To: connector design. Subject: kick-off, shielded Cat6 keystone jack

Installers who wire offices and data rooms lose most of their time at the jack. We need a shielded RJ45 keystone jack that ends one foil-screened four-pair cable without special tools and then clips into a patch panel. It is a mid-priced product: buyers compare prices, but pay for saved minutes and for a shield that works. Plan for 1,000,000 a year.

**Fits**
- Port to IEC 60603-7, Cat6 to 250 MHz, with shield contact to the plug.
- Keystone face 14.5 x 16 mm. The panel is 1.5 mm sheet with a hole of 14.8 x 19.3 mm; its rear side lies 10 mm behind the jack's face, within 0.3. The jack goes in from behind.
- Cable of 5.5 to 9 mm, straight in from the rear; wires of 23 to 26 AWG, 1.0 to 1.45 mm over the insulation.

**Targets**
- At most 45 mm long, 18 mm wide and 26 mm high, everything included; at most 30 g.
- All eight wires ended by hand, with a force of 100 N at most. A small screwdriver may be used to reopen it.
- Released from the panel by one finger, under 20 N, without disturbing its neighbours.
- Holds a 50 N pull on the plug, and 50 N on the cable without leaving the panel.
- 1.5 A a contact, 1,000 V proof, 750 matings.
- Indoors, -10 to +50 °C. Plastics that hold live metal are to be V-0.

We have presses, moulding machines, a tool room and assembly lines. Our regular suppliers do castings in several metals, turned parts, springs, plating, painting, circuit boards, cable accessories and printing.

---

**Eight wires and one hand**

The hand force decides the layout. Slotted forks that cut through the insulation need no stripping and no punch-down tool, but each wire has to be forced in. I allow 25 N a wire, so 200 N for eight, to be confirmed by test. A cap pushed straight on with the thumb would need all 200 N, twice the limit. I need leverage.

I close the rear with two hinged halves, one above and one below, and let a bulkhead inside each push the cap. The pivots sit 15.3 mm behind the face and 9 mm above and below the seam; the bulkheads are at 23. With the cap 1 mm from home, each half stands about 15 degrees open and the cap's flange bears 4.6 mm along the bulkhead from the pivot. The fingers press on the middle grip rib, which is then 9.1 mm behind the pivot. Each half carries 100 N of the cap's load, or 104 N square to its bulkhead, so the squeeze is 104 x 4.6 / 9.1 = 53 N before friction. A single lever of the same lengths would take all the load and need 105 N, past the limit even without friction. Two halves it is.

The flange is 13.8 mm high so that it touches the bulkheads near the pivots. If they met only the cap's 10.2 mm body, the arm would grow from 4.6 to 5.8 mm.

**Fitting it into 45 mm**

Behind the plug I need eight spring contacts, eight forks and something to join them. A bare lead frame would be cheaper, but Cat6 needs the plug's crosstalk cancelled, and a four-layer board with buried plates can be tuned for that. The board is 11.4 x 14 mm. Lying flat behind the plug it would take at least 11.4 mm of length; upright it takes its thickness, 1.0 mm. The jack comes out 40 mm long, and a flat board would make it 50 or more. Upright, the board also faces the cap's thrust squarely, and rests on ledges in the body and on the contact carrier's rim.

The forks stand in two columns of four. Each is 2.2 mm wide at a pitch of 2.3, so in one plane neighbours would be 0.1 apart. I stagger them by 1.2 mm, which leaves 0.65 mm of plastic between the planes of their 0.55 mm pockets. The slot is 0.32 mm wide, narrower than the 0.40 mm copper of 26 AWG. The forks are tinned phosphor bronze, 0.4 thick.

The plug contacts are phosphor bronze, 0.35 thick, at the standard 1.02 pitch. Pins 1-2, 4-5 and 7-8 cross over on the way to the board, which starts the crosstalk cancelling. Their tails alternate between two rows 0.9 mm apart, so neighbouring tails are 1.36 mm apart instead of 1.02, which helps with the 1,000 V. Gold on the blades is for the 750 matings. I estimate 1.0 to 1.45 N of contact force over the range of plugs.

**A shield that is also the structure**

The port is 11.9 wide in a 14.5 face, which leaves 1.3 mm a side. The shield springs need a groove 0.6 deep. A moulded body in a 0.3 mm sheet shell would have 0.4 mm of plastic left there, plus open seams. A zinc casting keeps 0.7 mm and is shield, hinge and panel hook in one piece. Hot-chamber casting suits these walls and this volume, and the parts are tumbled and nickel plated. The whole jack weighs 26 g.

The hinge pins are cast on the halves, 1.6 mm in diameter, and turn in cast hooks on the body that open to the front. The cap pushes the halves rearward, into the closed side of the hooks. With the cap's and the fingers' forces taken at right angles, each pin carries √(104² + 53²) / 2 = 58 N; at 0.8 mm from its root that gives 58 x 0.8 / 0.402 = 115 MPa, about half the 220 MPa or so at which zinc alloys yield. A half that is shut first may take the whole load, though, which makes it 230 MPa, so the pins must become thicker. A 0.4 mm lip staked up in each mouth keeps an open half from being unhooked.

Pins with 0.15 mm of play make a poor electrical joint, so a stainless bond spring presses between body and lower half. Two stainless leaves in the port's side walls touch the plug's shell. The cable's foil is folded back over its jacket, laid on a toothed saddle on the lower half and bound with a bought 2.5 mm tie. Shut, the halves form a closed duct round the cable, and the slits that let their sides spring lie outside it. The duct costs some grams.

The halves lock by hooks on the upper one's legs, which catch 0.4 mm under nibs inside the lower one. Nothing stands out sideways, and the width stays at 16.2 mm. A slot in the seam takes a 0.5 x 3 screwdriver.

**Holding on to the panel**

The body has a fixed lug, 1.8 mm high, that hooks the hole's lower edge. The upper edge needs a hook that yields by 1.2 mm. Cast in zinc, an arm this short would stay bent, so the latch is a separate acetal moulding. Its tongue slides into a slot in the body and two pads snap down in front of the boss. The sheet sits in a 1.7 mm gap between hooks and collar. A 45 degree ramp lets the panel's edge push the latch down.

**Tools and moulds**

At a million a year every cast, moulded or stamped piece gets its own hard tooling. The body is cast with four slides; the port is cored from both ends, and where the cores pass each other the walls lean 3 degrees so that the steel doesn't gall. The halves open toward the seam and need no slides. Carrier, block and cap are moulded in V-0 nylon with walls near 1 mm. Contacts, forks and springs come off progressive dies.

**Putting it together**

The forks are pressed into the board and soldered. The contacts are pressed into the carrier, and their tails soldered into the board's other face. The block slides over the forks. The shield springs go into the body from the rear, then this insert follows until two barbs on the block snap into the collar's windows. Latch and bond spring slide into their slots and the cap goes in. The halves are hooked on 70 degrees open and the lips staked. The tie is packed with the jack.

**Check against the brief**

- Length 40 mm of 45, width 16.2 of 18, height 23.55 of 26 from the lower grip ribs to the latch's hook, mass 26 g of 30: all met.
- Face 14.5 x 16 mm, panel stop at 10 mm: met. The port is drawn to the standard's sizes, still to be gauged. Shield contact to the plug: the two leaves provide it; their resistance is to be measured.
- Cat6: to be tested, and the weakest point. I estimate 46.5 dB of near-end crosstalk loss at 250 MHz with a middle plug, where 46 is needed. That is no real margin; the board's plates, which aren't in the model yet, must be laid out, and trimmed on a network analyser before release.
- Squeeze: 53 N before friction; to be tested, also with one half shut before the other, when the load isn't shared evenly. That half may need up to the single lever's 105 N, over the limit of 100, so the grip ribs must move back.
- Reopening with a small screwdriver: provided for, to be tested.
- Cable and wire range: the 9 mm bore is no wider than the thickest cable, whose jacket has to give under the folded-back foil; to be tested. Round a 5.5 mm cable it leaves an open crescent in the shield, up to 3.5 mm wide, as the tie holds the cable down on the saddle. That isn't solved: thin cables need a conductive sleeve, which has to be added. Joints at both ends of the wire range are to be tested.
- Plug pull: two ledges 1.15 high and 2.4 deep hold the plug's latch; 50 / (2 x 1.15 x 2.4) = 9 MPa in shear, where zinc alloys bear some 200. Met.
- Cable pull: to be tested. Half of 50 N on the latch leaves, by my estimate, only 0.2 mm of hook over the panel's edge without friction. A loose hole could use that up, so the arms must be stiffer.
- Finger release: I estimate 8 to 11 N on the arms; to be tested. The pads reach the body just as the hook clears, so a tight hole relies on the arms bending further. Pushing the jack in may take 26 to 66 N, depending on friction. Once released, it tilts out to the rear within its own width, so its neighbours stay put: met.
- 1.5 A: the contact's tail is 0.4 x 0.35 mm, so 10.7 A/mm². I estimate a rise of 6 K; to be tested, as are the 1,000 V and the 750 matings.
- Temperature: to be tested. V-0 for plastics round live metal: met by carrier, block, cap and the FR4 board; latch and tie touch none.
- Cost: not costed.

design.py (build123d, millimetres) builds the pieces and their assembly, and ends with product, the parts list, where each made piece names the folder of its shop programs. Its other words: bodies: what moves as one, the first standing still; joins: how the copies of a body hold; joints: a tree, each at 0 in the pose drawn; after: joints that move first; holds_by: the pair that keeps a setting, or hand, or load; flexible: thin and springy; stops: copies that meet at the end of a range; followers: pushed along until they touch; order: each copy with the way it comes from, and how far; show: about six seconds of the product at work; stands: false if it is held, hung or bolted down; mounted: what a wall, door or bench holds; set: formed after fitting; comes_out: pulls right out; pushed: stays until it is moved on; part_of: the larger machine; in_place: wound, tied or threaded where it sits; limbs: a latch, tab or flap that bends as part of its piece; yearly: how many are made in a year; spec: the ratings, loads, sizes and flows of such a product; turn: leaves its place by turning; tools: tool points with their payload. Part 1 of 2:

FILE: design.py
"""Shielded Cat6 tool-less keystone jack. In the pieces, y runs back from the face and z = 0 is the seam."""
from math import acos, atan2, cos, degrees, dist, radians, sin, tan

from build123d import *

DRAFT = 0.5
SHUT = 3  # lean of the edges along which a mould's halves shut on each other
SLOPE, LEAN = tan(radians(DRAFT)), tan(radians(SHUT))
WALL, EDGE_R, CORNER_R, PLAY = 1.0, 0.2, 0.4, 0.1
BITE = 0.04  # of a stamping's edge into the wall of its seat

# Body
NOSE_W, NOSE_H = 14.5, 16  # keystone face
WIDTH = 16.2
PANEL_Y, HOOK_Y = 10, 8.3  # keystone hole: the panel lies between the hooks and the collar
BEVEL_Y, COLLAR_Y, BEVEL_Z = 13.5, 17.5, 6
SCALLOP_Y, SCALLOP_H = 12.6, 7.8
WINDOW_Y, WINDOW_L, WINDOW_H = 14, 1.6, 5.2
DECK_W, BODY_L = 14, 19.3
RIDGE_Y, RIDGE_Z, BOSS_Y, BOSS_Z = 12.8, 8.8, 14.1, 9.8
LUG_Y, LUG_W, LUG_H = 5, 6, 1.8  # fixed keystone hook, higher than the latch can yield
RELIEF_X, RELIEF_Y, RELIEF_W, RELIEF_L, RELIEF_D = 5.3, 5.7, 1.8, 9, 2.7  # cored from below
PORT_W, PORT_H, PORT_Z = 11.9, 6.8, -0.8  # RJ45 jack, IEC 60603-7
STEP_W, STEP_Z, NOTCH_W, NOTCH_Z, CATCH_Y = 6.3, -5.9, 4.06, -7.05, 2.4  # RJ45 latch slots and catch
RAMP_L, RAMP_H = 1.5, 0.6
STOP_Y, STOP_Z, STOP_END = 8.5, -3.1, 11.3  # RJ45 plug stops
GROOVE_W, GROOVE_H = 13.1, 3
ROOM_W, ROOM_H = 11.8, 14.4  # room for the insert, at its mouth
TRACK_Z, TRACK_TOP = 2.65, 4.1  # tracks of the carrier, at their front end
BROW_Y, BROW_Z = 1.6, 3.5  # a bevelled lip carries the port's roof on toward the carrier, and stays 1.4 from the contacts
SEAT_X, SEAT_Z, LEDGE_X = 4, -5.8, 5.25  # shoulders for the board, which run up its edges as ledges 1.4 from the pads
BUTT_X, BUTT_Z = 5, 5.1  # the carrier backs the board's upper end, and butts on two shoulders 1.4 from the contacts
CHANNEL_Z = 4.9  # keeps the zinc 1.4 from the outer IDCs' pads

# Hinges: each pin lies in a cast hook that opens to the front, away from the cap's thrust
PIVOT_Y, PIVOT_Z, CHEEK_R = 15.3, 9, 1.6
PIN_D, PIN_X, PIN_PLAY, MOUTH_X = 1.6, 5.8, 0.15, 5.6
CLAW_X, CLAW_Y, CLAW_END, CLAW_Z, MOUTH_ANGLE = 5.2, 15, 19.1, 10.5, 25
STAKE_AT, STAKE_H = 0.8, 0.4  # a lip, staked up from the mouth's floor, keeps an open half from being unhooked

# Halves
HALF_H, SIDE_T = 10.9, 0.8
ROOF_Y, BACK_Y, END_Y = 19.6, 31, 36
APRON_Z = 7.3  # shuts the gap behind the body
PRESS_Y, PRESS_T = 23, 1  # bulkhead that presses the cap
BACK_W, DUCT_T = 10.4, 0.8  # a closed duct shields the cable; the sides stand free of it and spring for the catch
CABLE_D = 9
GRIP_Y, GRIP_PITCH, GRIP_LENGTHS, GRIP_W, GRIP_H = 23, 2.3, (5, 6.5, 8), 0.6, 0.15
HOOD_W, HOOD_R = 6.6, 2.5
EAR_Y, EAR_H, KNEE_Z, HUMP_Y, HUMP_Z = 32.7, 0.2, 3.7, 35.1, 6.2
PRY_Y, PRY_H, SEAM_END, SEAM_STEP = 32.2, 0.3, 33.7, 0.8
GAP_Y, GAP_H, HEEL_Y, HEEL_Z = 29.8, 0.6, 34, 1.1  # the lower half's seam takes a 0.5 x 3 screwdriver, and its heel swings clear of the legs
LEG_Y, LEG_L, LEG_RAKE = 34.7, 3.8, 0.4
LEGS_W = 14  # between the legs, before the draft
FREE_Y, FREE_W = 24.3, 1.7  # slots in the lower half's roof, outside the duct
NIB_X, NIB_H, NIB_ROOT_H, NIB_T, NIB_END, NIB_LEAD = 6.6, 1.6, 3, 1, 36.8, 0.4  # nibs of the lower half
CATCH_D, CATCH_L, CATCH_ANGLE = 0.4, 0.8, 30  # the hook inside each leg reaches under its nib
CATCH_BITE = 0.05  # shut, the nibs still press the hooks, so that the seam doesn't rattle
SADDLE_W, LENGTH, TEETH, TEETH_PITCH, TOOTH_H = 6.6, 40, 4, 2, 0.3  # cable saddle
KEEL_END, KEEL_BEVEL = 35.5, 1.2  # two keels brace it and take the finger
TIE_Y, TIE_W, TIE_T, TIE_HEAD = 36.4, 2.5, 1, (4.4, 4, 3.4)  # cable tie

# Panel latch
LATCH_W, LATCH_Y, LATCH_END, LATCH_R = 10, 6.2, 19.1, 1.5
ARM_Z, ARM_T, ARM_ROOT = 11.5, 1.1, 1.3
CREST_Y, HOOK_Z, TIP_Z, TIP_BEVEL = 7.9, 12.5, 10.8, 0.3  # sprung keystone hook, with a 45 degree ramp for the panel's edge
HOOK_RAKE = 0.1  # its face stays square to the panel as a pull bends the arms
FULCRUM_Y = 16.6  # the arms bear on the boss here, so that the foot can't rock
PAD_START, PAD_Y, PAD_Z = 11.1, 12.9, 9.35  # the pads snap down before the boss, and stop the latch on the ridge
PAD_PLAY = 0.25  # which the pads take up as they swing down
OPENING_W, OPENING_Y = 4.8, 9.5
TONGUE_W, TONGUE_T = 8.6, 1.1  # slides into a slot of the boss

# Shield springs
LEAF_T, LEAF_W, LEAF_R, LEAF_IN, LEAF_OUT = 0.15, 2.6, 1, 8, 23
LEAF_RUN, LEAF_TIP = 4.6, 2.8
ROOT_W, ROOT_L, NECK_L = 3.8, 2.3, 0.4  # wedged in a pocket of the side wall

# Bond spring: a V in the lower boss's slot, pressing on the body with one end and on the lower half with the other
BOND_W, BOND_R, BOND_BARB_L = 8, 0.6, 1.8
BOND_CORNERS = ((14.5, 9), (17, 8.03), (21.5, 9.86), (22.4, 9.55))

# Plug contacts and their carrier
PITCH, CONTACT_W, CONTACT_T, CONTACT_R = 1.02, 0.45, 0.35, 0.7  # RJ45 contacts, IEC 60603-7
CONTACT_Y, CONTACT_KNEE, CONTACT_ANGLE, CONTACT_L = 2.7, 3.65, 26, 7.8  # mated, they slope 15 to 19 degrees and press with 1 to 1.5 N
BLADE_L, SPRING_W, SHANK_W, TAIL_W, TAIL_L, TAPER_L = 6.1, 0.65, 0.55, 0.4, 0.6, 0.3
LOW, HIGH = (4.3, 5.6), (5.2, 6.3)  # heights of the tail and of the front corner
JOG_Y, JOG_L, KINK_Y = 4.2, 2, 10.1
PINS = ((LOW, 1), (HIGH, -1), (HIGH, 0), (HIGH, 1), (LOW, -1), (LOW, 0), (LOW, 1), (HIGH, -1))  # level and jog: 1-2, 4-5 and 7-8 cross over
CARRIER_W, CARRIER_Y, CARRIER_END, CARRIER_Z, CARRIER_TOP = 11.3, 1.6, 11.8, 2.75, 7.1  # below the body's shoulders its front stands clear, for the gate's scar
RUNNER_X, RUNNER_H, RUNNER_LEAD, CEILING_Z, ANCHOR_Y, CHEEK_Z = 6.25, 1.2, 0.3, 6.4, 10.6, 4.6
COMB_Y, COMB_END, COMB_Z, COMB_SLOT, COMB_LEAD = 8.8, 11.2, -0.55, 0.6, 0.45  # the RJ45 plug's nose passes under the comb

# Board and IDCs
BOARD_W, BOARD_H, BOARD_T, BOARD_Y, BOARD_R = 11.4, 14, 1.0, 12.8, 0.5
CONTACT_HOLE, IDC_HOLE = 0.7, 0.65
IDC_X, IDC_PITCH, IDC_STAGGER = 3.9, 2.3, 1.2  # neighbours stand in different planes, each in its own pocket
IDC_W, IDC_TIP_W, IDC_FOOT_W, IDC_T, IDC_L = 2.2, 1.8, 1.2, 0.4, 6.7
IDC_TAIL_W = 0.55  # its corners bite into the plated hole
IDC_SLOT, IDC_SLOT_L, IDC_MOUTH_W, IDC_MOUTH_L = 0.32, 3, 1.1, 0.7  # for 23 to 26 AWG
POCKET_W, POCKET_H, POCKET_LEAD = 0.55, 2.4, 0.2

# IDC block and wire cap
BLOCK_W, BLOCK_H, BLOCK_R, BLOCK_T, BLOCK_END = 14, 12.6, 2.3, 1.1, 22.8
FLOOR_Y, FLOOR_T, TAILS_W, PLINTH_X, PLINTH_Y = 14.7, 1.2, 8.6, 5.35, 17.7
SNAP_W, SNAP_ROOT, SLIT_W, BARB_H, BARB_LAND = 4.8, 21.2, 1, 0.65, 0.4
BRACKET_W, BRACKET_L = 2.9, 3.3  # leaves room for wire ends 0.5 proud
KEY_W, KEY_Y, GUIDE_T = 2.4, 16.2, 0.85
FLANGE_W, FLANGE_H = 9.2, 13.8  # the bulkheads press on the flange, close to the pivots
WIRE_SLOT, WIRE_SLOT_L, PINCH_W = 1.4, 1.8, 1  # for cores of 1 to 1.45, which are pinched at their cut ends only

BLOCK_Y = BOARD_Y + BOARD_T
BARB_Y = WINDOW_Y + WINDOW_L - 2 * PLAY
PLATE_Y = PLINTH_Y + BRACKET_L
CAP_W, CAP_H = BLOCK_W - 2 * (BLOCK_T + PLAY), BLOCK_H - 2 * (BLOCK_T + PLAY)
INNER_W = WIDTH - 2 * SIDE_T
LEAF_X = GROOVE_W / 2 - (BODY_L - STOP_Y) * SLOPE
LANES = [(pin - 3.5) * PITCH for pin in range(8)]
TAILS = [(x + jog * PITCH, level[0]) for x, (level, jog) in zip(LANES, PINS)]
TIP_Y, TIP_DROP = CONTACT_Y + CONTACT_L * cos(radians(CONTACT_ANGLE)), CONTACT_L * sin(radians(CONTACT_ANGLE))
REST_Z = CONTACT_KNEE - TIP_DROP - CONTACT_T / 2 * cos(radians(CONTACT_ANGLE))
FRONT_Z = CARRIER_Z + RUNNER_H  # the crest of the carrier's front
COMB_FACE = Plane((0, COMB_Y, CARRIER_Z), z_dir=(0, 1, LEAN))
LEAD_Y = COMB_Y + (CARRIER_Z - REST_Z + COMB_LEAD) * LEAN  # where the ramps begin on it
IDC_ROWS = [(1.5 - row) * IDC_PITCH for row in range(4)]
IDCS = [(side * (IDC_X + (-1) ** row * IDC_STAGGER / 2), z) for side in (-1, 1) for row, z in enumerate(IDC_ROWS)]
CATCH_X, CATCH_Z, CATCH_RISE = NIB_X - CATCH_D, CATCH_BITE - NIB_H, CATCH_D * tan(radians(CATCH_ANGLE))  # the hook's crest
BACK_FACE = Plane((0, BACK_Y - PLAY, HALF_H), z_dir=(0, 1, LEAN))  # of each half's back wall
LIFT = HALF_H + GRIP_H


def across(y):
    """A section plane that faces the front."""
    return Plane.XZ.offset(-y)


def rearward(y):
    """A section plane that faces the rear, x mirrored and z up."""
    return Plane((0, y, 0), x_dir=(-1, 0, 0), z_dir=(0, 1, 0))


def downward(z):
    """A level plane that faces down, x mirrored."""
    return Plane((0, 0, z), x_dir=(-1, 0, 0), z_dir=(0, 0, -1))


def span(u0, u1, v0, v1, mode=Mode.ADD):
    """A rectangle from corner to corner, in the open sketch."""
    with Locations(((u0 + u1) / 2, (v0 + v1) / 2)):
        Rectangle(abs(u1 - u0), abs(v1 - v0), mode=mode)


def outline(*points):
    """A polygon in the open sketch, whichever way round its points run."""
    turn = sum(a[0] * b[1] - a[1] * b[0] for a, b in zip(points, points[1:] + points[:1]))
    Polygon(*(points if turn > 0 else points[::-1]), align=None)


def side_edges(part):
    """The edges round a part's two outer side faces."""
    faces = part.faces().sort_by(Axis.X)
    return faces[0].edges() + faces[-1].edges()


def port_core():
    """The RJ45 port, with its latch notch and the grooves of the shield springs."""
    lean = 2 * STOP_Y * SLOPE  # the standard's sizes hold at the plug's stops
    with BuildPart() as core:
        with BuildSketch(rearward(0)):
            with Locations((0, PORT_Z)):
                Rectangle(PORT_W + lean, PORT_H + lean)
                Rectangle(GROOVE_W, GROOVE_H)
        extrude(amount=STOP_Y, taper=DRAFT)
        with BuildSketch(rearward(0)):
            span(-STEP_W / 2, STEP_W / 2, STEP_Z, PORT_Z)
        extrude(amount=CATCH_Y)
        with BuildSketch(Plane.YZ):
            outline((0, PORT_Z), (0, NOTCH_Z - RAMP_H), (RAMP_L, NOTCH_Z), (CATCH_Y, NOTCH_Z), (CATCH_Y, PORT_Z))
        extrude(amount=NOTCH_W / 2, both=True)
    return core.part


def passing_cores():
    """The channel for the plug's latch and the carrier's tracks, which lean where their core passes the port's."""
    with BuildPart() as channel:
        with BuildSketch(rearward(CATCH_Y)):
            span(-STEP_W / 2, STEP_W / 2, NOTCH_Z, TRACK_TOP)
        extrude(amount=STOP_END - CATCH_Y)
        draft(channel.faces().filter_by(Axis.X), across(CATCH_Y), SHUT)
        draft(channel.faces().sort_by(Axis.Z)[0], across(CATCH_Y), DRAFT)
        fillet(channel.edges().filter_by(Axis.Y, tolerance=2 * SHUT).sort_by(Axis.Z)[:2], CORNER_R)
    with BuildPart() as tracks:
        with BuildSketch(Plane.YZ):
            run = STOP_END - WALL
            outline((WALL, TRACK_Z), (STOP_END, TRACK_Z - run * LEAN), (STOP_END, TRACK_TOP + run * SLOPE), (WALL, TRACK_TOP))
        extrude(amount=GROOVE_W / 2, both=True)
        draft(tracks.faces().filter_by(Axis.X), across(BODY_L), DRAFT)
        fillet(tracks.edges().filter_by(Axis.Y, tolerance=2 * SHUT), CORNER_R)
    return [channel.part, tracks.part]


def room_core():
    """The room for the insert, cored from the rear in steps."""
    top, half, track = ROOM_H / 2, ROOM_W / 2, GROOVE_W / 2
    steps = [  # half width, bottom, top, front end
        (half, CARRIER_Z, top, WALL),  # carrier
        (half, STOP_Z - PLAY, top, STOP_Y),  # its comb
        (track, STOP_Z - PLAY, CHANNEL_Z, STOP_END),  # tails of the IDCs
        (LEDGE_X, SEAT_Z, top, STOP_END),
        (SEAT_X, -top, top, STOP_END),
        (half, -top, top, BOARD_Y),  # board
    ]
    with BuildPart() as core:
        for width, z0, z1, y in steps:
            with BuildSketch(across(BODY_L)):
                with Locations((0, (z0 + z1) / 2)):
                    RectangleRounded(2 * width, z1 - z0, CORNER_R)
            extrude(amount=BODY_L - y, taper=DRAFT)
        add(passing_cores())
        with BuildSketch(Plane.YZ):  # the brow
            outline((WALL, 0), (BROW_Y, 0), (BROW_Y, CARRIER_Z), (WALL, BROW_Z))
        extrude(amount=NOSE_W / 2, both=True, mode=Mode.SUBTRACT)
        with BuildPart(mode=Mode.SUBTRACT):  # the carrier's shoulders, which lean as its front does
            with BuildSketch(rearward(WALL)):
                for side in (-1, 1):
                    span(side * BUTT_X, side * NOSE_W / 2, BUTT_Z, NOSE_H / 2)
            extrude(amount=WALL, taper=2 * DRAFT)
            split(bisect_by=Plane((0, CARRIER_Y, FRONT_Z), z_dir=(0, -1, LEAN)))
        with BuildSketch(across(BODY_L)):  # pockets for the roots of the shield springs
            with Locations((0, PORT_Z)):
                Rectangle(GROOVE_W, ROOT_W + 2 * (BODY_L - STOP_Y - ROOT_L) * SLOPE)
        extrude(amount=BODY_L - STOP_Y, taper=DRAFT)
        with BuildSketch(across(BODY_L)):
            RectangleRounded(BLOCK_W + 2.5 * PLAY, BLOCK_H + 2.5 * PLAY, BLOCK_R + PLAY)
        extrude(amount=BODY_L - BLOCK_Y + 2 * PLAY, taper=DRAFT)
    return core.part


def tongue_slots():
    """The slots through both hinge bosses, for the latch above and the bond spring below."""
    with BuildPart() as slots:
        with BuildSketch(across(COLLAR_Y)):
            with GridLocations(0, NOSE_H + TONGUE_T, 1, 2):
                Rectangle(TONGUE_W + 2 * PLAY, TONGUE_T)
        extrude(amount=COLLAR_Y - BOSS_Y, taper=DRAFT)
    return slots.part


def make_body(staked=True):
    top, seat_r = NOSE_H / 2, (PIN_D + PIN_PLAY) / 2
    mouth = Plane((MOUTH_X, PIVOT_Y, PIVOT_Z), x_dir=Vector(0, 1, 0).rotate(Axis.X, -MOUTH_ANGLE), z_dir=(1, 0, 0))
    with BuildPart() as collar:
        with BuildSketch(Plane.YZ):
            with BuildLine():
                Polyline((PANEL_Y, -SCALLOP_H / 2), (PANEL_Y, -top), (BEVEL_Y, -top), (COLLAR_Y, -BEVEL_Z),
                         (COLLAR_Y, BEVEL_Z), (BEVEL_Y, top), (PANEL_Y, top), (PANEL_Y, SCALLOP_H / 2))
                ThreePointArc((PANEL_Y, SCALLOP_H / 2), (SCALLOP_Y, 0), (PANEL_Y, -SCALLOP_H / 2))
            make_face()
        extrude(amount=WIDTH / 2, both=True)
        fillet(side_edges(collar.part), EDGE_R)
    with BuildPart() as deck:  # ridge, hinge boss and claws, alike above and below
        with BuildSketch(Plane.YZ):
            outline((RIDGE_Y, top - WALL), (BODY_L, top - WALL), (BODY_L, top), (COLLAR_Y, top), (COLLAR_Y, BOSS_Z),
                    (BOSS_Y, BOSS_Z), (BOSS_Y, RIDGE_Z), (RIDGE_Y, RIDGE_Z))
            span(RIDGE_Y, COLLAR_Y, 0, top)
        extrude(amount=DECK_W / 2)
        with BuildSketch(Plane.YZ.offset(CLAW_X)) as claw:
            span(CLAW_Y, CLAW_END, top - WALL / 2, CLAW_Z)
            fillet(claw.vertices().group_by(Axis.Y)[-1], CORNER_R - PLAY)
        extrude(amount=DECK_W / 2 - CLAW_X)
        with BuildSketch(mouth):
            Circle(seat_r)
            span(-2 * PIN_D, 0, -seat_r, seat_r)
            if staked:  # the punch leaves a dent as large as the lip
                for at, height, mode in ((STAKE_AT, STAKE_H, Mode.SUBTRACT), (STAKE_AT + 1.5 * STAKE_H, -STAKE_H, Mode.ADD)):
                    Polygon((-at + 0.75 * height, -seat_r), (-at, height - seat_r), (-at - 0.75 * height, -seat_r), align=None, mode=mode)
        extrude(amount=DECK_W, mode=Mode.SUBTRACT)
        mirror(about=Plane.YZ)
        mirror(about=Plane.XY)
    with BuildPart() as body:
        with BuildSketch(rearward(0)):
            Rectangle(NOSE_W, NOSE_H)
        extrude(amount=BEVEL_Y)
        fillet(body.edges().filter_by_position(Axis.Y, 0, PANEL_Y), EDGE_R)
        add([collar.part, deck.part])
        with BuildSketch(Plane.YZ):  # fixed hook
            outline((LUG_Y, -top), (HOOK_Y - WALL, -top - LUG_H), (HOOK_Y, -top - LUG_H), (HOOK_Y, -top))
        extrude(amount=LUG_W / 2, both=True)
        with BuildSketch(Plane.XY.offset(-top)):
            with Locations((RELIEF_X, RELIEF_Y), (-RELIEF_X, RELIEF_Y)):
                RectangleRounded(RELIEF_W, RELIEF_L, CORNER_R)
        extrude(amount=RELIEF_D, taper=2 * DRAFT, mode=Mode.SUBTRACT)
        with BuildSketch(Plane.YZ):  # windows for the block's barbs
            span(WINDOW_Y, WINDOW_Y + WINDOW_L, -WINDOW_H / 2, WINDOW_H / 2)
        extrude(amount=WIDTH, both=True, mode=Mode.SUBTRACT)
        add([port_core(), room_core(), tongue_slots()], mode=Mode.SUBTRACT)
    return body.part


def half_hollow():
    """The inside of a half, open toward the seam: the cap's room, the cable's duct, and a slit on each side of it."""
    half, press = INNER_W / 2, PRESS_Y + FLANGE_H * SLOPE  # the bulkhead is at PRESS_Y where it meets the cap's flange
    with BuildPart() as hollow:
        with BuildSketch():
            span(-half, half, PIVOT_Y - 2 * CHEEK_R, press)
            span(DUCT_T - BACK_W / 2, BACK_W / 2 - DUCT_T, press + PRESS_T, BACK_Y - WALL)
            for side in (-1, 1):
                span(side * BACK_W / 2, side * half, press + PRESS_T, BACK_Y + WALL)
        extrude(amount=HALF_H - WALL, taper=2 * DRAFT)
        fillet([e for e in hollow.edges() if e.center().Z > 0 and PIVOT_Y < e.center().Y < BACK_Y - PLAY], CORNER_R)
        split(bisect_by=BACK_FACE, keep=Keep.BOTTOM)
    return hollow.part

def half_shell(rear):
    """What both halves share: cheeks with pins, roof with grips, bulkhead, duct. rear: the side's outline from seam to roof."""
    pivot, chin, brow = Vector(PIVOT_Y, PIVOT_Z), Vector(COLLAR_Y + PLAY, BEVEL_Z + PLAY), Vector(ROOF_Y, HALF_H)
    under, over = (pivot + (p - pivot).normalized().rotate(Axis.Z, way * degrees(acos(CHEEK_R / (p - pivot).length))) * CHEEK_R
                   for p, way in ((chin, -1), (brow, 1)))  # where the cheek's edges meet its round nose
    with BuildPart() as shell:
        with BuildSketch(Plane.YZ) as side:
            with BuildLine():
                Polyline(under, chin, (chin.X + PLAY, 0), *rear, brow, over)
                ThreePointArc(over, pivot - (CHEEK_R, 0), under)
            make_face()
            fillet([v for v in side.vertices() if v.X > COLLAR_Y and abs(v.X - ROOF_Y) > PLAY], 1.5 * EDGE_R)
        extrude(amount=WIDTH / 2, both=True)
        draft(shell.faces().filter_by(Axis.X), Plane.XY, DRAFT)
        fillet(side_edges(shell.part), EDGE_R)
        add(half_hollow(), mode=Mode.SUBTRACT)
        with BuildSketch(downward(HALF_H - WALL)):  # apron
            span(-INNER_W / 2, INNER_W / 2, ROOF_Y - PLAY / 2, ROOF_Y + WALL)
        extrude(amount=HALF_H - WALL - APRON_Z, taper=2 * DRAFT)
        fillet(shell.edges().sort_by_distance((0, ROOF_Y + WALL, HALF_H - WALL))[0], CORNER_R - PLAY)
        with BuildSketch(downward(HALF_H + WALL)):  # open between the cheeks
            span(-INNER_W / 2 + PLAY / 2, INNER_W / 2 - PLAY / 2, PIVOT_Y - 2 * CHEEK_R, ROOF_Y + PLAY)
        extrude(amount=HALF_H + WALL - PIVOT_Z, taper=2 * DRAFT, mode=Mode.SUBTRACT)
        with BuildPart(mode=Mode.SUBTRACT):  # the sides run on behind the back wall, thicker by the seam
            for width, bottom in ((INNER_W + PLAY, NIB_H), (LEGS_W, -LEG_L)):
                with BuildSketch(downward(HALF_H + WALL)):
                    span(-width / 2, width / 2, BACK_Y - WALL, LENGTH)
                extrude(amount=HALF_H + WALL - bottom, taper=2 * DRAFT)
            split(bisect_by=BACK_FACE)
        with BuildSketch(rearward(PRESS_Y - WALL)):
            Circle(CABLE_D / 2)
        extrude(amount=LENGTH, mode=Mode.SUBTRACT)
        with Locations(*[(side * (PIN_X + INNER_W / 2) / 2, PIVOT_Y, PIVOT_Z) for side in (-1, 1)]):
            Cylinder(PIN_D / 2, INNER_W / 2 - PIN_X, rotation=(0, 90, 0))
        with BuildSketch(Plane.XY.offset(HALF_H)):
            for n, length in enumerate(GRIP_LENGTHS):
                with Locations((0, GRIP_Y + n * GRIP_PITCH)):
                    SlotOverall(length, GRIP_W)
        extrude(amount=GRIP_H, taper=30)
    return shell.part


def hood_hollow():
    """The inside of the upper half's cable hood."""
    with BuildPart() as hollow:
        with BuildSketch():
            span(-HOOD_W / 2 + WALL, HOOD_W / 2 - WALL, BACK_Y - 2 * WALL, END_Y - WALL)
        extrude(amount=HALF_H - WALL, taper=2 * DRAFT)
        fillet(hollow.edges().group_by(Axis.Z)[-1].sort_by(Axis.Y)[-1], HOOD_R - WALL)
        fillet(side_edges(hollow.part).filter_by_position(Axis.Z, 1, HALF_H).filter_by_position(Axis.Y, BACK_Y, END_Y), CORNER_R)
    return hollow.part


def make_upper_half():
    rear = [(PRY_Y, 0), (PRY_Y + PRY_H, PRY_H), (SEAM_END + PRY_H, PRY_H), (LEG_Y, -SEAM_STEP), (LEG_Y + LEG_RAKE, -LEG_L), (END_Y, -LEG_L),
            (END_Y - PLAY, KNEE_Z), (HUMP_Y + PLAY, HUMP_Z - WALL), (HUMP_Y, HUMP_Z), (HUMP_Y - WALL / 2, HUMP_Z + WALL / 2),
            (EAR_Y, HALF_H - EAR_H), (EAR_Y - 3 * EAR_H, HALF_H + EAR_H / 2), (BACK_Y, HALF_H)]
    with BuildPart() as hood:
        with BuildSketch():
            span(-HOOD_W / 2, HOOD_W / 2, BACK_Y - WALL / 2, END_Y + PLAY / 2)
        extrude(amount=HALF_H, taper=2 * DRAFT)
        fillet(hood.edges().group_by(Axis.Z)[-1].sort_by(Axis.Y)[-1], HOOD_R)
        fillet(side_edges(hood.part).filter_by_position(Axis.Z, 1, HALF_H).filter_by_position(Axis.Y, BACK_Y, END_Y), EDGE_R)
    with BuildPart() as half:
        add([half_shell(rear), hood.part])
        add(hood_hollow(), mode=Mode.SUBTRACT)
        with BuildSketch(rearward(BACK_Y - 2 * WALL)):
            Circle(CABLE_D / 2)
        extrude(amount=LENGTH, mode=Mode.SUBTRACT)
        with BuildSketch(across(END_Y - PLAY)):  # hooks: a gentle ramp leads in, a steep one holds until it is prised
            for side in (-1, 1):
                root, crest = side * (CATCH_X + 2.25 * CATCH_D), side * CATCH_X
                outline((root, CATCH_Z + 2.25 * CATCH_RISE), (crest, CATCH_Z), (crest, CATCH_Z - PLAY), (root, -LEG_L + 2 * PLAY))
        extrude(amount=CATCH_L)
    return half.part


def make_lower_half():
    """Lies roof up, as the upper half does, and is turned over in the jack."""
    rear = [(GAP_Y, 0), (GAP_Y + GAP_H, GAP_H), (HEEL_Y - GAP_H, GAP_H), (HEEL_Y, HEEL_Z), (SEAM_END, HALF_H - SEAM_STEP), (SEAM_END - SEAM_STEP, HALF_H)]
    inner, outer, root = CABLE_D / 2, CABLE_D / 2 + WALL, BACK_Y - WALL / 2
    with BuildPart() as saddle:
        with BuildSketch():
            span(inner, outer, root, LENGTH)
            span(outer, outer + WALL / 2, LENGTH - WALL, LENGTH)  # keeps the tie on
            for n in range(TEETH):  # teeth that bite the folded-back foil
                y = LENGTH - WALL - n * TEETH_PITCH
                outline((inner, y - 1.5 * TOOTH_H), (inner - TOOTH_H, y), (inner, y + 1.5 * TOOTH_H))
        revolve(axis=Axis.Y)
        Box(SADDLE_W, 2 * LENGTH, CABLE_D, align=(Align.CENTER, Align.CENTER, Align.MIN), mode=Mode.INTERSECT)
    with BuildPart() as keels:
        with BuildSketch(Plane.YZ.offset(SADDLE_W / 2 - WALL / 2 - PLAY)):
            outline((root, inner - 3 * PLAY), (KEEL_END, inner - 3 * PLAY), (KEEL_END - PLAY, HALF_H - KEEL_BEVEL),
                    (KEEL_END - KEEL_BEVEL, HALF_H), (root, HALF_H))
        extrude(amount=WALL / 2, both=True)
        draft(keels.faces().filter_by(Axis.X), Plane.XY.offset(inner), 2 * DRAFT)
        fillet(keels.edges().filter_by_position(Axis.Z, outer, HALF_H).filter_by_position(Axis.Y, BACK_Y, LENGTH), EDGE_R)
        mirror(about=Plane.YZ)
    with BuildPart() as nibs:
        with BuildSketch():  # bevelled at their ends
            outline((INNER_W / 2, BACK_Y + WALL / 2), (INNER_W / 2, SEAM_END - PRY_H), (NIB_X, HEEL_Y), (NIB_X, END_Y),
                    (CATCH_X - PLAY, NIB_END), (NIB_X - NIB_T, NIB_END), (NIB_X - NIB_T, SEAM_END - PRY_H))
        extrude(amount=NIB_ROOT_H)
        with BuildSketch(Plane.YZ):  # a gusset ties each to its side
            outline((SEAM_END - WALL, NIB_ROOT_H), (LEG_Y - PRY_H, NIB_H), (LENGTH, NIB_H), (LENGTH, NIB_ROOT_H))
        extrude(amount=WIDTH, mode=Mode.SUBTRACT)
        with BuildSketch(across(NIB_END)):  # a chamfer finds the leg and clears the screwdriver's slot
            outline((NIB_X - NIB_LEAD, 0), (NIB_X, GAP_H), (WIDTH / 2, GAP_H), (WIDTH / 2, 0))
        extrude(amount=NIB_END - BACK_Y, mode=Mode.SUBTRACT)
        with BuildSketch(across(NIB_END)):  # the face that the hook holds
            outline((CATCH_X, NIB_H), (NIB_X + CATCH_D, NIB_H - 2 * CATCH_RISE), (NIB_X + CATCH_D, NIB_H))
        extrude(amount=NIB_END - LEG_Y + PRY_H, mode=Mode.SUBTRACT)
        mirror(about=Plane.YZ)
    with BuildPart() as half:
        add([half_shell(rear), saddle.part, keels.part, nibs.part])
        with BuildSketch(downward(HALF_H)):  # slots free the sides as springs
            with GridLocations(INNER_W - 2 * PLAY - FREE_W, 0, 2, 1), Locations((0, BACK_Y)):
                SlotOverall(2 * (BACK_Y - FREE_Y), FREE_W, rotation=90)
        extrude(amount=WALL + CORNER_R + PLAY, mode=Mode.SUBTRACT)
        with BuildSketch():  # the bond spring takes the apron's place
            span(-BOND_W / 2 - 3 * PLAY, BOND_W / 2 + 3 * PLAY, BODY_L, ROOF_Y + 2 * WALL)
        extrude(amount=HALF_H - WALL, mode=Mode.SUBTRACT)
    return half.part


def make_cable_tie():
    """Drawn tight, as it binds the cable's folded-back screen to the saddle."""
    outer = CABLE_D / 2 + WALL
    with BuildPart() as tie:
        with BuildSketch(across(TIE_Y + TIE_W)):
            for grow, mode in ((TIE_T, Mode.ADD), (0, Mode.SUBTRACT)):
                with BuildSketch(mode=mode):
                    with Locations((0, -outer)):
                        SlotCenterToCenter(2 * outer - 2 * WALL, SADDLE_W + 2 * grow, rotation=90)
                    Circle(outer + grow, mode=Mode.INTERSECT)
        extrude(amount=TIE_W)
        with Locations((0, TIE_Y + TIE_W / 2, -outer - TIE_T / 2 - PLAY)):
            Box(*TIE_HEAD, align=(Align.CENTER, Align.CENTER, Align.MAX))
    return tie.part


def opening_core():
    """The opening between the latch's arms, down to its tongue."""
    with BuildPart() as core:
        with BuildSketch(Plane.XY.offset(NOSE_H / 2 + TONGUE_T)):
            with Locations((0, OPENING_Y)):
                RectangleRounded(OPENING_W, LATCH_END, CORNER_R, align=(Align.CENTER, Align.MIN))
        extrude(amount=HOOK_Z)
    return core.part


def make_panel_latch():
    deck, under, root = NOSE_H / 2, ARM_Z - ARM_T, ARM_Z - ARM_ROOT
    foot, catch = COLLAR_Y + PLAY / 2, BOSS_Y - PAD_PLAY
    with BuildPart() as latch:
        with BuildSketch(Plane.YZ) as side:
            outline((LATCH_Y, TIP_Z), (CREST_Y, HOOK_Z), (HOOK_Y, HOOK_Z), (HOOK_Y - HOOK_RAKE, ARM_Z), (LATCH_END, ARM_Z),
                    (LATCH_END, deck), (foot, deck), (foot, root), (FULCRUM_Y, BOSS_Z + PLAY / 2), (catch, root),
                    (catch, PAD_Z), (PAD_Y, PAD_Z), (PAD_START, under), (LATCH_Y + TIP_BEVEL, under))
            fillet(side.vertices().group_by(Axis.X)[-1].sort_by(Axis.Y)[-1], LATCH_R)
            fillet(side.vertices().sort_by_distance((foot, root, 0))[0], CORNER_R - PLAY)
        extrude(amount=LATCH_W / 2)
        draft(latch.faces() - latch.faces().filter_by(Axis.X), Plane.YZ, DRAFT)
        fillet(latch.faces().sort_by(Axis.X)[-1].edges(), EDGE_R)
        with BuildSketch(Plane.YZ) as tongue:
            span(BOSS_Y + PLAY, foot + PLAY, deck, deck + TONGUE_T)
            chamfer(tongue.vertices().group_by(Axis.X)[0], TIP_BEVEL)
        extrude(amount=TONGUE_W / 2, taper=DRAFT)
        mirror(about=Plane.YZ)
        add(opening_core(), mode=Mode.SUBTRACT)
    return latch.part


def straights(corners, radius):
    """A strip's middle through these corners, rounded to radius: its first heading, straight lengths, and bends to the left."""
    legs = list(zip(corners, corners[1:]))
    headings = [degrees(atan2(b[1] - a[1], b[0] - a[0])) for a, b in legs]
    bends = [(after - before + 180) % 360 - 180 for before, after in zip(headings, headings[1:])]
    cuts = [0, *(radius * tan(radians(abs(bend)) / 2) for bend in bends), 0]
    return headings[0], [dist(*leg) - a - b for leg, a, b in zip(legs, cuts, cuts[1:])], bends


def bent_strip(start, heading, runs, bends, radius, thickness):
    """The side view of a strip, in the open sketch: straight runs along its middle, and between them bends to the left."""
    with BuildLine(mode=Mode.PRIVATE) as middle:
        run = PolarLine(start, runs[0], heading)
        for length, angle in zip(runs[1:], bends):
            arc = JernArc(run @ 1, run % 1, radius + thickness / 2, angle)
            heading += angle
            run = PolarLine(arc @ 1, length, heading)
    rims = [middle.wire().offset_2d(thickness / 2, side=side, closed=False) for side in (Side.LEFT, Side.RIGHT)]
    ends = [Edge.make_line(*[min(rim.vertices(), key=lambda v: v.distance_to(end)) for rim in rims]) for end in (start, run @ 1)]
    make_face(rims[0].edges() + rims[1].edges() + ends)


def root_side():
    """One edge of a shield spring's root, which widens to a barb at its end."""
    return [(-ROOT_L, ROOT_W / 2 + BITE), (0, ROOT_W / 2 - PLAY)]


def make_shield_spring():
    """Its root lies on z = 0 at x < 0, and the leaf runs along +x."""
    with BuildPart() as spring:
        with BuildSketch(Plane.XZ):
            bent_strip((-ROOT_L, LEAF_T / 2), 0, (ROOT_L + NECK_L, LEAF_RUN, LEAF_TIP), (LEAF_IN, -LEAF_OUT), LEAF_R, LEAF_T)
        extrude(amount=ROOT_W, both=True)
        tip = spring.part.bounding_box().max.X - LEAF_T / 4
        with BuildSketch():
            outline(*root_side(), *[(x, -y) for x, y in reversed(root_side())])
            with Locations(((tip - ROOT_L) / 2, 0)):
                SlotOverall(tip + ROOT_L, LEAF_W)
        extrude(amount=LEAF_W, both=True, mode=Mode.INTERSECT)
    return spring.part


def bond_side():
    """One edge of the bond spring, with its barb: half width, and length along the strip."""
    return [(BOND_W / 2, 0), (TONGUE_W / 2 + PLAY + BITE / 2, BOND_BARB_L), (BOND_W / 2, BOND_BARB_L + PLAY)]


def make_bond_spring():
    """Lies as the lower half does, and is turned over in the jack."""
    heading, runs, bends = straights(BOND_CORNERS, BOND_R + LEAF_T / 2)
    side = [(x, BOND_CORNERS[0][0] + s * cos(radians(heading))) for x, s in bond_side()]
    with BuildPart() as spring:
        with BuildSketch(Plane.YZ):
            bent_strip(BOND_CORNERS[0], heading, runs, bends, BOND_R, LEAF_T)
        extrude(amount=BOND_W, both=True)
        with BuildSketch():
            outline(*side, *[(-x, y) for x, y in reversed(side)])
            span(-BOND_W / 2, BOND_W / 2, BOSS_Y, PRESS_Y)
        extrude(amount=HALF_H, mode=Mode.INTERSECT)
    return spring.part


def contact_runs(level):
    """A contact from its tail: the base rises to the front, turns down, and slopes back as the blade."""
    tail, top = level
    corners = ((BLOCK_Y + TAIL_L, tail), (KINK_Y, tail), (CONTACT_Y, top), (CONTACT_Y, CONTACT_KNEE), (TIP_Y, CONTACT_KNEE - TIP_DROP))
    return straights(corners, CONTACT_R + CONTACT_T / 2)


def contact_base(jog):
    """The base seen from above, as (middle, width, y): tail, shank that is pressed into the carrier, shoulder, crossover."""
    x = jog * PITCH
    return [(x, TAIL_W, BLOCK_Y + TAIL_L), (x, TAIL_W, CARRIER_END), (x, SHANK_W, CARRIER_END - TAPER_L), (x, SHANK_W, ANCHOR_Y),
            (x, SPRING_W, ANCHOR_Y), (x, SPRING_W, JOG_Y + JOG_L), (0, SPRING_W, JOG_Y)]


def ribbon(rows):
    """The outline of a strip through rows of (middle, width, y)."""
    return [(x - w / 2, y) for x, w, y in rows] + [(x + w / 2, y) for x, w, y in reversed(rows)]


def make_contact(level, jog):
    neck = TIP_Y - BLADE_L * cos(radians(CONTACT_ANGLE))
    blade = [(0, CONTACT_W, BOARD_Y), (0, CONTACT_W, neck), (0, SPRING_W, neck - TAPER_L)]
    with BuildPart() as plan:  # the base above the knee, the blade below it
        for rows, way in ((contact_base(jog), 1), (blade, -1)):
            with BuildSketch(Plane.XY.offset(CONTACT_KNEE + CONTACT_T)):
                outline(*ribbon([*rows, (0, SPRING_W, 0)]))
            extrude(amount=way * NOSE_H)
    with BuildPart() as contact:
        with BuildSketch(Plane.YZ):
            bent_strip((BLOCK_Y + TAIL_L, level[0]), *contact_runs(level), CONTACT_R, CONTACT_T)
        extrude(amount=2 * PITCH, both=True)
        add(plan.part, mode=Mode.INTERSECT)
    return contact.part


def make_low_contact():
    return make_contact(LOW, 0)


def make_low_left_contact():
    return make_contact(LOW, -1)


def make_low_right_contact():
    return make_contact(LOW, 1)


def make_high_contact():
    return make_contact(HIGH, 0)


def make_high_left_contact():
    return make_contact(HIGH, -1)


def make_high_right_contact():
    return make_contact(HIGH, 1)


def make_carrier():
    half, height = CARRIER_W / 2, CARRIER_TOP - CARRIER_Z
    inside, rib_x, leaf_end = half - WALL, LEAF_X - LEAF_T - PLAY, STOP_Y + ROOT_L + PLAY / 2
    with BuildPart() as carrier:
        with BuildSketch(Plane.XY.offset(CARRIER_Z)):
            span(-half, half, WALL, BOARD_Y + height * SLOPE / 2)
        extrude(amount=height, taper=DRAFT)
        split(bisect_by=Plane((0, BOARD_Y, CARRIER_TOP), z_dir=(0, -SLOPE, 1)), keep=Keep.BOTTOM)  # lies along the body's roof
        with BuildSketch(Plane.XY.offset(CARRIER_Z)):  # room for the contacts
            span(-inside, inside, 0, ANCHOR_Y - PLAY)
        extrude(amount=CEILING_Z - CARRIER_Z, taper=DRAFT, mode=Mode.SUBTRACT)
        fillet(carrier.edges().filter_by(Axis.Y).group_by(Axis.Z)[1], CORNER_R)
        with BuildPart(mode=Mode.SUBTRACT):  # open above the comb
            with BuildSketch(Plane.XY.offset(CARRIER_Z)):
                span(-inside, inside, COMB_Y - WALL, ANCHOR_Y - (LOW[0] - CARRIER_Z) * SLOPE)
            extrude(amount=height, taper=-DRAFT)
            split(bisect_by=COMB_FACE)
        with BuildSketch(rearward(CARRIER_END)):  # the board bears on a rim that clears its pads
            span(-inside, inside, CARRIER_Z, CARRIER_TOP - WALL)
            span(-half, half, CARRIER_Z, CHEEK_Z)
        extrude(amount=2 * WALL, mode=Mode.SUBTRACT)
        with BuildSketch(Plane.XY.offset(CARRIER_Z)):  # runners
            for side in (-1, 1):
                span(side * (half - PLAY), side * RUNNER_X, WALL, CARRIER_END)
        extrude(amount=RUNNER_H)
        with BuildSketch(Plane.YZ):  # the front leans back from its crest, and a bevel below leads the runners in
            outline((0, CARRIER_Z), (CARRIER_Y + RUNNER_LEAD, CARRIER_Z), (CARRIER_Y, FRONT_Z),
                    (CARRIER_Y + height * LEAN, FRONT_Z + height), (0, FRONT_Z + height))
        extrude(amount=RUNNER_X, both=True, mode=Mode.SUBTRACT)
        with BuildPart():  # comb
            with BuildSketch(downward(CARRIER_Z)):
                span(-half, half, COMB_Y - WALL, CARRIER_END)
            extrude(amount=CARRIER_Z - COMB_Z, taper=DRAFT)
            split(bisect_by=COMB_FACE)
        with BuildSketch(Plane.XY.offset(COMB_Z)):  # bevelled ribs shut the shield springs' roots in their pockets
            for side in (-1, 1):
                outline(*[(side * x, y) for x, y in ((half - PLAY, COMB_Y + 2 * PLAY), (rib_x, COMB_Y + WALL), (rib_x, leaf_end),
                                                     (LEAF_X - PLAY / 2, leaf_end), (LEAF_X - PLAY / 2, CARRIER_END), (half - PLAY, CARRIER_END))])
        extrude(amount=PORT_Z + LEAF_W / 2 - COMB_Z)
        for x in LANES:  # through slots; a ramp leads each blade's tip onto the floor that it presses
            with BuildSketch(Plane.YZ.offset(x)):
                outline((LEAD_Y, REST_Z - COMB_LEAD), (LEAD_Y + COMB_LEAD, REST_Z), (CARRIER_END, REST_Z), (CARRIER_END, CARRIER_Z), (COMB_Y, CARRIER_Z))
            extrude(amount=COMB_SLOT / 2, both=True, mode=Mode.SUBTRACT)
        with BuildSketch(rearward(COMB_END)):  # the thin teeth are kept short, so that they fill
            span(LANES[0], LANES[-1], REST_Z, CARRIER_Z)
        extrude(amount=WALL, mode=Mode.SUBTRACT)
        with BuildSketch(across(CARRIER_END)):  # the contacts' shanks are pressed into these holes
            with Locations(*TAILS):
                Rectangle(SHANK_W - 2 * BITE, CONTACT_T + PLAY / 2)
        extrude(amount=CARRIER_END - ANCHOR_Y + PLAY, mode=Mode.SUBTRACT)
    return carrier.part


def make_board():
    """Its underside looks to the rear."""
    with BuildPart() as board:
        with BuildSketch():
            RectangleRounded(BOARD_W, BOARD_H, BOARD_R)
            with Locations(*TAILS):
                Circle(CONTACT_HOLE / 2, mode=Mode.SUBTRACT)
            with Locations(*IDCS):
                Circle(IDC_HOLE / 2, mode=Mode.SUBTRACT)
        extrude(amount=BOARD_T)
    return board.part

def idc_side():
    """Half the outline of an IDC, from its tail round to the root of its slot."""
    root = IDC_L - IDC_SLOT_L
    return [(TAIL_W / 2, -BOARD_T - TAIL_L), (IDC_TAIL_W / 2, -BOARD_T), (IDC_TAIL_W / 2, 0), (IDC_FOOT_W / 2, 0), (IDC_W / 2, FLOOR_Y - BLOCK_Y),
            (IDC_W / 2, root), (IDC_TIP_W / 2, IDC_L), (IDC_MOUTH_W / 2, IDC_L), (IDC_SLOT / 2, IDC_L - IDC_MOUTH_L), (IDC_SLOT / 2, root)]


def make_idc():
    """A flat fork whose bevelled mouth cuts the insulation; its shoulders stand on y = 0."""
    with BuildPart() as idc:
        with BuildSketch():
            outline(*idc_side(), *[(-x, y) for x, y in reversed(idc_side())])
            with Locations((0, IDC_L - IDC_SLOT_L)):
                Circle(IDC_SLOT / 2, mode=Mode.SUBTRACT)
        extrude(amount=IDC_T)
    return idc.part


def fork_pockets(front, end):
    """A pocket for each fork, with a funnel at its front."""
    with BuildPart() as pockets:
        for x, z in IDCS:
            with BuildSketch(Plane.XY.offset(z)):
                outline(*ribbon([(x, POCKET_W + 2 * POCKET_LEAD, front), (x, POCKET_W, front + 2 * POCKET_LEAD), (x, POCKET_W, end)]))
            extrude(amount=POCKET_H / 2, both=True)
    return pockets.part


def block_slits():
    """The slits that free the block's two snap arms, which taper from root to barb."""
    mouth = SLIT_W + 2 * (SNAP_ROOT - BLOCK_Y) * LEAN
    with BuildPart() as slits:
        with BuildSketch(rearward(BLOCK_Y)):
            with GridLocations(BLOCK_W - BLOCK_T, SNAP_W + mouth, 2, 2):
                Rectangle(2 * BLOCK_T, mouth)
        extrude(amount=SNAP_ROOT - BLOCK_Y, taper=SHUT)
        fillet(slits.edges().group_by(Axis.Y)[-1].filter_by(Axis.X), CORNER_R)
    return slits.part


def make_idc_block():
    floor_top, inner_x, inner_z = FLOOR_Y + FLOOR_T, BLOCK_W / 2 - BLOCK_T, BLOCK_H / 2 - BLOCK_T
    lean = 2 * (BLOCK_END - floor_top) * SLOPE
    with BuildPart() as block:
        with BuildSketch(rearward(BARB_Y)) as rim:
            RectangleRounded(BLOCK_W, BLOCK_H, BLOCK_R)
        extrude(amount=BLOCK_END - BARB_Y, taper=DRAFT)
        extrude(rim.sketch, amount=BLOCK_Y - BARB_Y)
        with BuildSketch(across(BLOCK_END)):  # guide for the cap, with a slot for its key
            RectangleRounded(2 * inner_x + lean, 2 * inner_z + lean, BLOCK_R - BLOCK_T + lean / 2)
        extrude(amount=BLOCK_END - floor_top, taper=DRAFT, mode=Mode.SUBTRACT)
        fillet(block.faces().filter_by(Axis.Y).sort_by(Axis.Y)[1].edges(), CORNER_R)
        with BuildSketch(across(BLOCK_END)):
            span(-KEY_W / 2 - 2 * PLAY, KEY_W / 2 + 2 * PLAY, 0, BLOCK_H)
        extrude(amount=BLOCK_END - floor_top, taper=DRAFT, mode=Mode.SUBTRACT)
        with BuildSketch(across(BLOCK_END)):  # room for the cap's flange, round a post that stops a reversed cap's key at once
            Rectangle(FLANGE_W + 3 * PLAY, FLANGE_H)
            span(-KEY_W / 2, KEY_W / 2, -FLANGE_H, 0, Mode.SUBTRACT)
        extrude(amount=BLOCK_END - PLATE_Y + PLAY, mode=Mode.SUBTRACT)
        with BuildSketch(rearward(BLOCK_Y)):  # room for the soldered tails
            RectangleRounded(2 * inner_x, 2 * inner_z, BLOCK_R - BLOCK_T)
            span(-TAILS_W / 2, TAILS_W / 2, 0, BLOCK_H)
        extrude(amount=FLOOR_Y - BLOCK_Y, mode=Mode.SUBTRACT)
        with BuildSketch(rearward(floor_top)):  # plinths that steady the IDCs and stop the cap
            Rectangle(2 * PLINTH_X, BLOCK_H - 2 * WALL)
            Rectangle(2 * IDC_X - BRACKET_W, BLOCK_H, mode=Mode.SUBTRACT)
        extrude(amount=PLINTH_Y - floor_top)
        with BuildSketch(rearward(FLOOR_Y)):
            for side in (-1, 1):  # the arms bend into these gaps
                span(side * PLINTH_X, side * (inner_x + PLAY / 2), -SNAP_W / 2 - 1.2 * SLIT_W, SNAP_W / 2 + 1.2 * SLIT_W)
        extrude(amount=PLINTH_Y - FLOOR_Y, mode=Mode.SUBTRACT)
        add([block_slits(), fork_pockets(FLOOR_Y, PLINTH_Y)], mode=Mode.SUBTRACT)
        with BuildSketch():
            for side in (-1, 1):
                root, tip = side * BLOCK_W / 2, side * (BLOCK_W / 2 + BARB_H)
                outline((root, WINDOW_Y), (tip, BARB_Y - BARB_LAND), (tip, BARB_Y), (root, BARB_Y))
        extrude(amount=SNAP_W / 2, both=True)
    return block.part


def make_wire_cap():
    end, inner_x = PRESS_Y - PLAY / 2, IDC_X - BRACKET_W / 2
    corner, rib_x = BLOCK_R - BLOCK_T - PLAY, IDC_X + (IDC_STAGGER + POCKET_W) / 2
    with BuildPart() as brackets:  # one over each row of IDCs
        with BuildSketch(across(PLATE_Y)):
            RectangleRounded(CAP_W, CAP_H, corner)
            Rectangle(2 * IDC_X + BRACKET_W, CAP_H, mode=Mode.INTERSECT)
            Rectangle(2 * inner_x, CAP_H - 2 * GUIDE_T, mode=Mode.SUBTRACT)
        extrude(amount=BRACKET_L, taper=DRAFT)
        for width, reach in ((WIRE_SLOT, rib_x), (PINCH_W, CAP_W)):  # wire slots, and the ribs that pinch, with their lead-ins
            with BuildSketch(Plane.YZ):
                with Locations(*[(PLINTH_Y, z) for z in IDC_ROWS]):
                    SlotCenterToCenter(2 * WIRE_SLOT_L - WIRE_SLOT, width)
                    Trapezoid(WIRE_SLOT, WALL, 70, rotation=-90, align=(Align.CENTER, Align.MIN))
            extrude(amount=reach, both=True, mode=Mode.SUBTRACT)
        add(fork_pockets(PLINTH_Y, PLATE_Y - 2 * PLAY), mode=Mode.SUBTRACT)
    with BuildPart() as cap:
        with BuildSketch(rearward(PLATE_Y)):  # plate and flange, with the opening for the four pairs
            RectangleRounded(CAP_W, CAP_H, corner)
            RectangleRounded(FLANGE_W, FLANGE_H, CORNER_R)
            RectangleRounded(2 * (inner_x - PLAY), CAP_H - 2 * WALL, WALL, mode=Mode.SUBTRACT)
            span(-KEY_W / 2 - 2 * PLAY, KEY_W / 2 + 2 * PLAY, -FLANGE_H, -CAP_H / 2, Mode.SUBTRACT)  # clears the block's post
        extrude(amount=end - PLATE_Y)
        fillet(cap.edges().group_by(Axis.Y)[-1], CORNER_R - PLAY)
        add(brackets.part)
        with BuildSketch(across(PLATE_Y)):  # guides and key, which enter the block first
            with GridLocations(0, CAP_H - GUIDE_T, 1, 2):
                Rectangle(2 * (inner_x - 2 * PLAY), GUIDE_T)
            span(-KEY_W / 2, KEY_W / 2, CAP_H / 2 - PLAY, BLOCK_H / 2)
        extrude(amount=PLATE_Y - KEY_Y, taper=DRAFT)
    return cap.part


if __name__ == "__main__":
    jack = Pos(0, 0, LIFT)
    low_right, high_left, idc, spring = make_low_right_contact(), make_high_left_contact(), make_idc(), make_shield_spring()
    on_wall = Pos(LEAF_X, STOP_Y, 0) * Location(Plane((0, 0, 0), x_dir=(0, -1, 0), z_dir=(-1, 0, 0)))
    assembly = Compound(children=[
        jack * make_body(),  # Body-1
        jack * make_upper_half(),  # Upper half-1
        jack * Rot(0, 180, 0) * make_lower_half(),  # Lower half-1
        jack * make_panel_latch(),  # Panel latch-1
        *[jack * Pos(0, 0, PORT_Z) * Rot(0, turn, 0) * on_wall * spring for turn in (0, 180)],  # Shield spring
        jack * Rot(0, 180, 0) * make_bond_spring(),  # Bond spring-1
        jack * make_carrier(),  # Carrier-1
        *[jack * Pos(x, 0, 0) * low_right for x in (LANES[0], LANES[6])],  # Low right contact
        *[jack * Pos(x, 0, 0) * high_left for x in (LANES[1], LANES[7])],  # High left contact
        jack * Pos(LANES[2], 0, 0) * make_high_contact(),  # High contact-1
        jack * Pos(LANES[3], 0, 0) * make_high_right_contact(),  # High right contact-1
        jack * Pos(LANES[4], 0, 0) * make_low_left_contact(),  # Low left contact-1
        jack * Pos(LANES[5], 0, 0) * make_low_contact(),  # Low contact-1
        jack * Pos(0, BLOCK_Y, 0) * Rot(90, 0, 0) * make_board(),  # Board-1
        *[jack * Pos(x - IDC_T / 2, BLOCK_Y, z) * Rot(0, 90, 0) * idc for x, z in IDCS],  # IDC
        jack * make_idc_block(),  # IDC block-1
        jack * make_wire_cap(),  # Wire cap-1
        jack * make_cable_tie(),  # Cable tie-1
    ])

CONTACTS = ["Low right contact-1", "High left contact-1", "High contact-1", "High right contact-1",
            "Low left contact-1", "Low contact-1", "Low right contact-2", "High left contact-2"]  # pins 1 to 8
FORKS = [f"IDC-{n}" for n in range(1, 9)]
SPRING_X = (WIDTH - SIDE_T) / 2
SPRING_REACH = SPRING_X - NIB_X + NIB_T + PLAY / 2
UPPER_SWING, LOWER_SWING, LATCH_BEND, CATCH_BEND = 125, 154, 8.3, 2.4
LOWER_HANG = 103  # open, the lower half hangs so, and the upper half lies on the latch
HOOK_IN = Vector(0, -1.2, 0).rotate(Axis.X, -MOUTH_ANGLE)  # the way of an upper pin through its claw's mouth
UNCAUGHT = {"left catch": CATCH_BEND, "right catch": CATCH_BEND}  # the hooks' ramps bend them as the halves are prised or shut

product = {
    "name": "Shielded Cat6 keystone jack",
    "yearly": 1000000,
    "part_of": "patch panel",
    "stands": False,
    "mounted": ["Body-1"],
    "pieces": {
        "Body": {"folder": "body", "material": "zinc", "finish": "nickel", "set": True},
        "Upper half": {"folder": "upper_half", "material": "zinc", "finish": "nickel"},
        "Lower half": {"folder": "lower_half", "material": "zinc", "finish": "nickel"},
        "Panel latch": {"folder": "panel_latch", "material": "acetal (POM)", "finish": "white plastic"},
        "Shield spring": {"folder": "shield_spring", "material": "stainless spring steel 301", "finish": "stainless steel", "flexible": True},
        "Bond spring": {"folder": "bond_spring", "material": "stainless spring steel 301", "finish": "stainless steel", "flexible": True},
        "Carrier": {"folder": "carrier", "material": "PA6 V0", "finish": "black plastic"},
        # The contacts are fine-grain, spring-temper CuSn8
        **{name: {"folder": name.lower().replace(" ", "_"), "material": "phosphor bronze", "finish": "gold", "flexible": True}
           for name in ("Low contact", "Low left contact", "Low right contact", "High contact", "High left contact", "High right contact")},
        "Board": {"folder": "board", "material": "FR4", "finish": "black plastic"},  # black solder mask
        "IDC": {"folder": "idc", "material": "phosphor bronze", "finish": "tin"},
        "IDC block": {"folder": "idc_block", "material": "PA6 V0", "finish": "white plastic"},
        "Wire cap": {"folder": "wire_cap", "material": "PA6 V0", "finish": "white plastic"},
        "Cable tie": {"bought": "cable tie 2.5 x 100", "material": "PA6", "finish": "white plastic", "flexible": True},
    },
    "bodies": {"body": ["Body-1"], "upper": ["Upper half-1"], "lower": ["Lower half-1", "Cable tie-1"], "cap": ["Wire cap-1"]},
    "joins": [["IDC block-1", "Body-1", "snap"], ["Panel latch-1", "Body-1", "snap"], ["Cable tie-1", "Lower half-1", "tie"],
              ["Bond spring-1", "Body-1", "press"], *[[contact, "Carrier-1", "press"] for contact in CONTACTS],
              *[[tail, "Board-1", "solder"] for tail in CONTACTS + FORKS]],
    "joints": [
        # In use the halves swing together, or either one first
        {"name": "upper half", "type": "hinge", "on": "body", "moves": "upper", "at": [0, PIVOT_Y, LIFT + PIVOT_Z], "axis": [1, 0, 0],
         "range": [0, UPPER_SWING], "after": UNCAUGHT, "holds_by": ["Upper half-1", "left catch"]},
        {"name": "lower half", "type": "hinge", "on": "body", "moves": "lower", "at": [0, PIVOT_Y, LIFT - PIVOT_Z], "axis": [-1, 0, 0],
         "range": [0, LOWER_SWING], "after": {**UNCAUGHT, "upper half": 60}, "holds_by": ["right catch", "Upper half-1"]},
        {"name": "wire cap", "type": "slide", "on": "body", "moves": "cap", "at": [0, PRESS_Y, LIFT], "axis": [0, 1, 0],
         "range": [0, 7], "comes_out": True, "after": {**UNCAUGHT, "upper half": 60, "lower half": 60}},
    ],
    "limbs": [
        {"name": "latch", "of": "Panel latch-1", "box": [[-LATCH_W, 0, PAD_Z - PLAY], [LATCH_W, FULCRUM_Y, HOOK_Z + 1]],
         "at": [0, FULCRUM_Y, LIFT + ARM_Z - ARM_T / 2], "axis": [1, 0, 0], "range": [0, LATCH_BEND]},
        *[{"name": name, "of": "Lower half-1",
           "box": [[side * SPRING_X - SPRING_REACH, FREE_Y + FREE_W / 2, -WALL], [side * SPRING_X + SPRING_REACH, LENGTH, HALF_H + WALL]],
           "at": [-side * SPRING_X, FREE_Y + FREE_W / 2, LIFT - HALF_H / 2], "axis": [0, 0, -side], "range": [0, CATCH_BEND]}
          for name, side in (("left catch", 1), ("right catch", -1))],
    ],
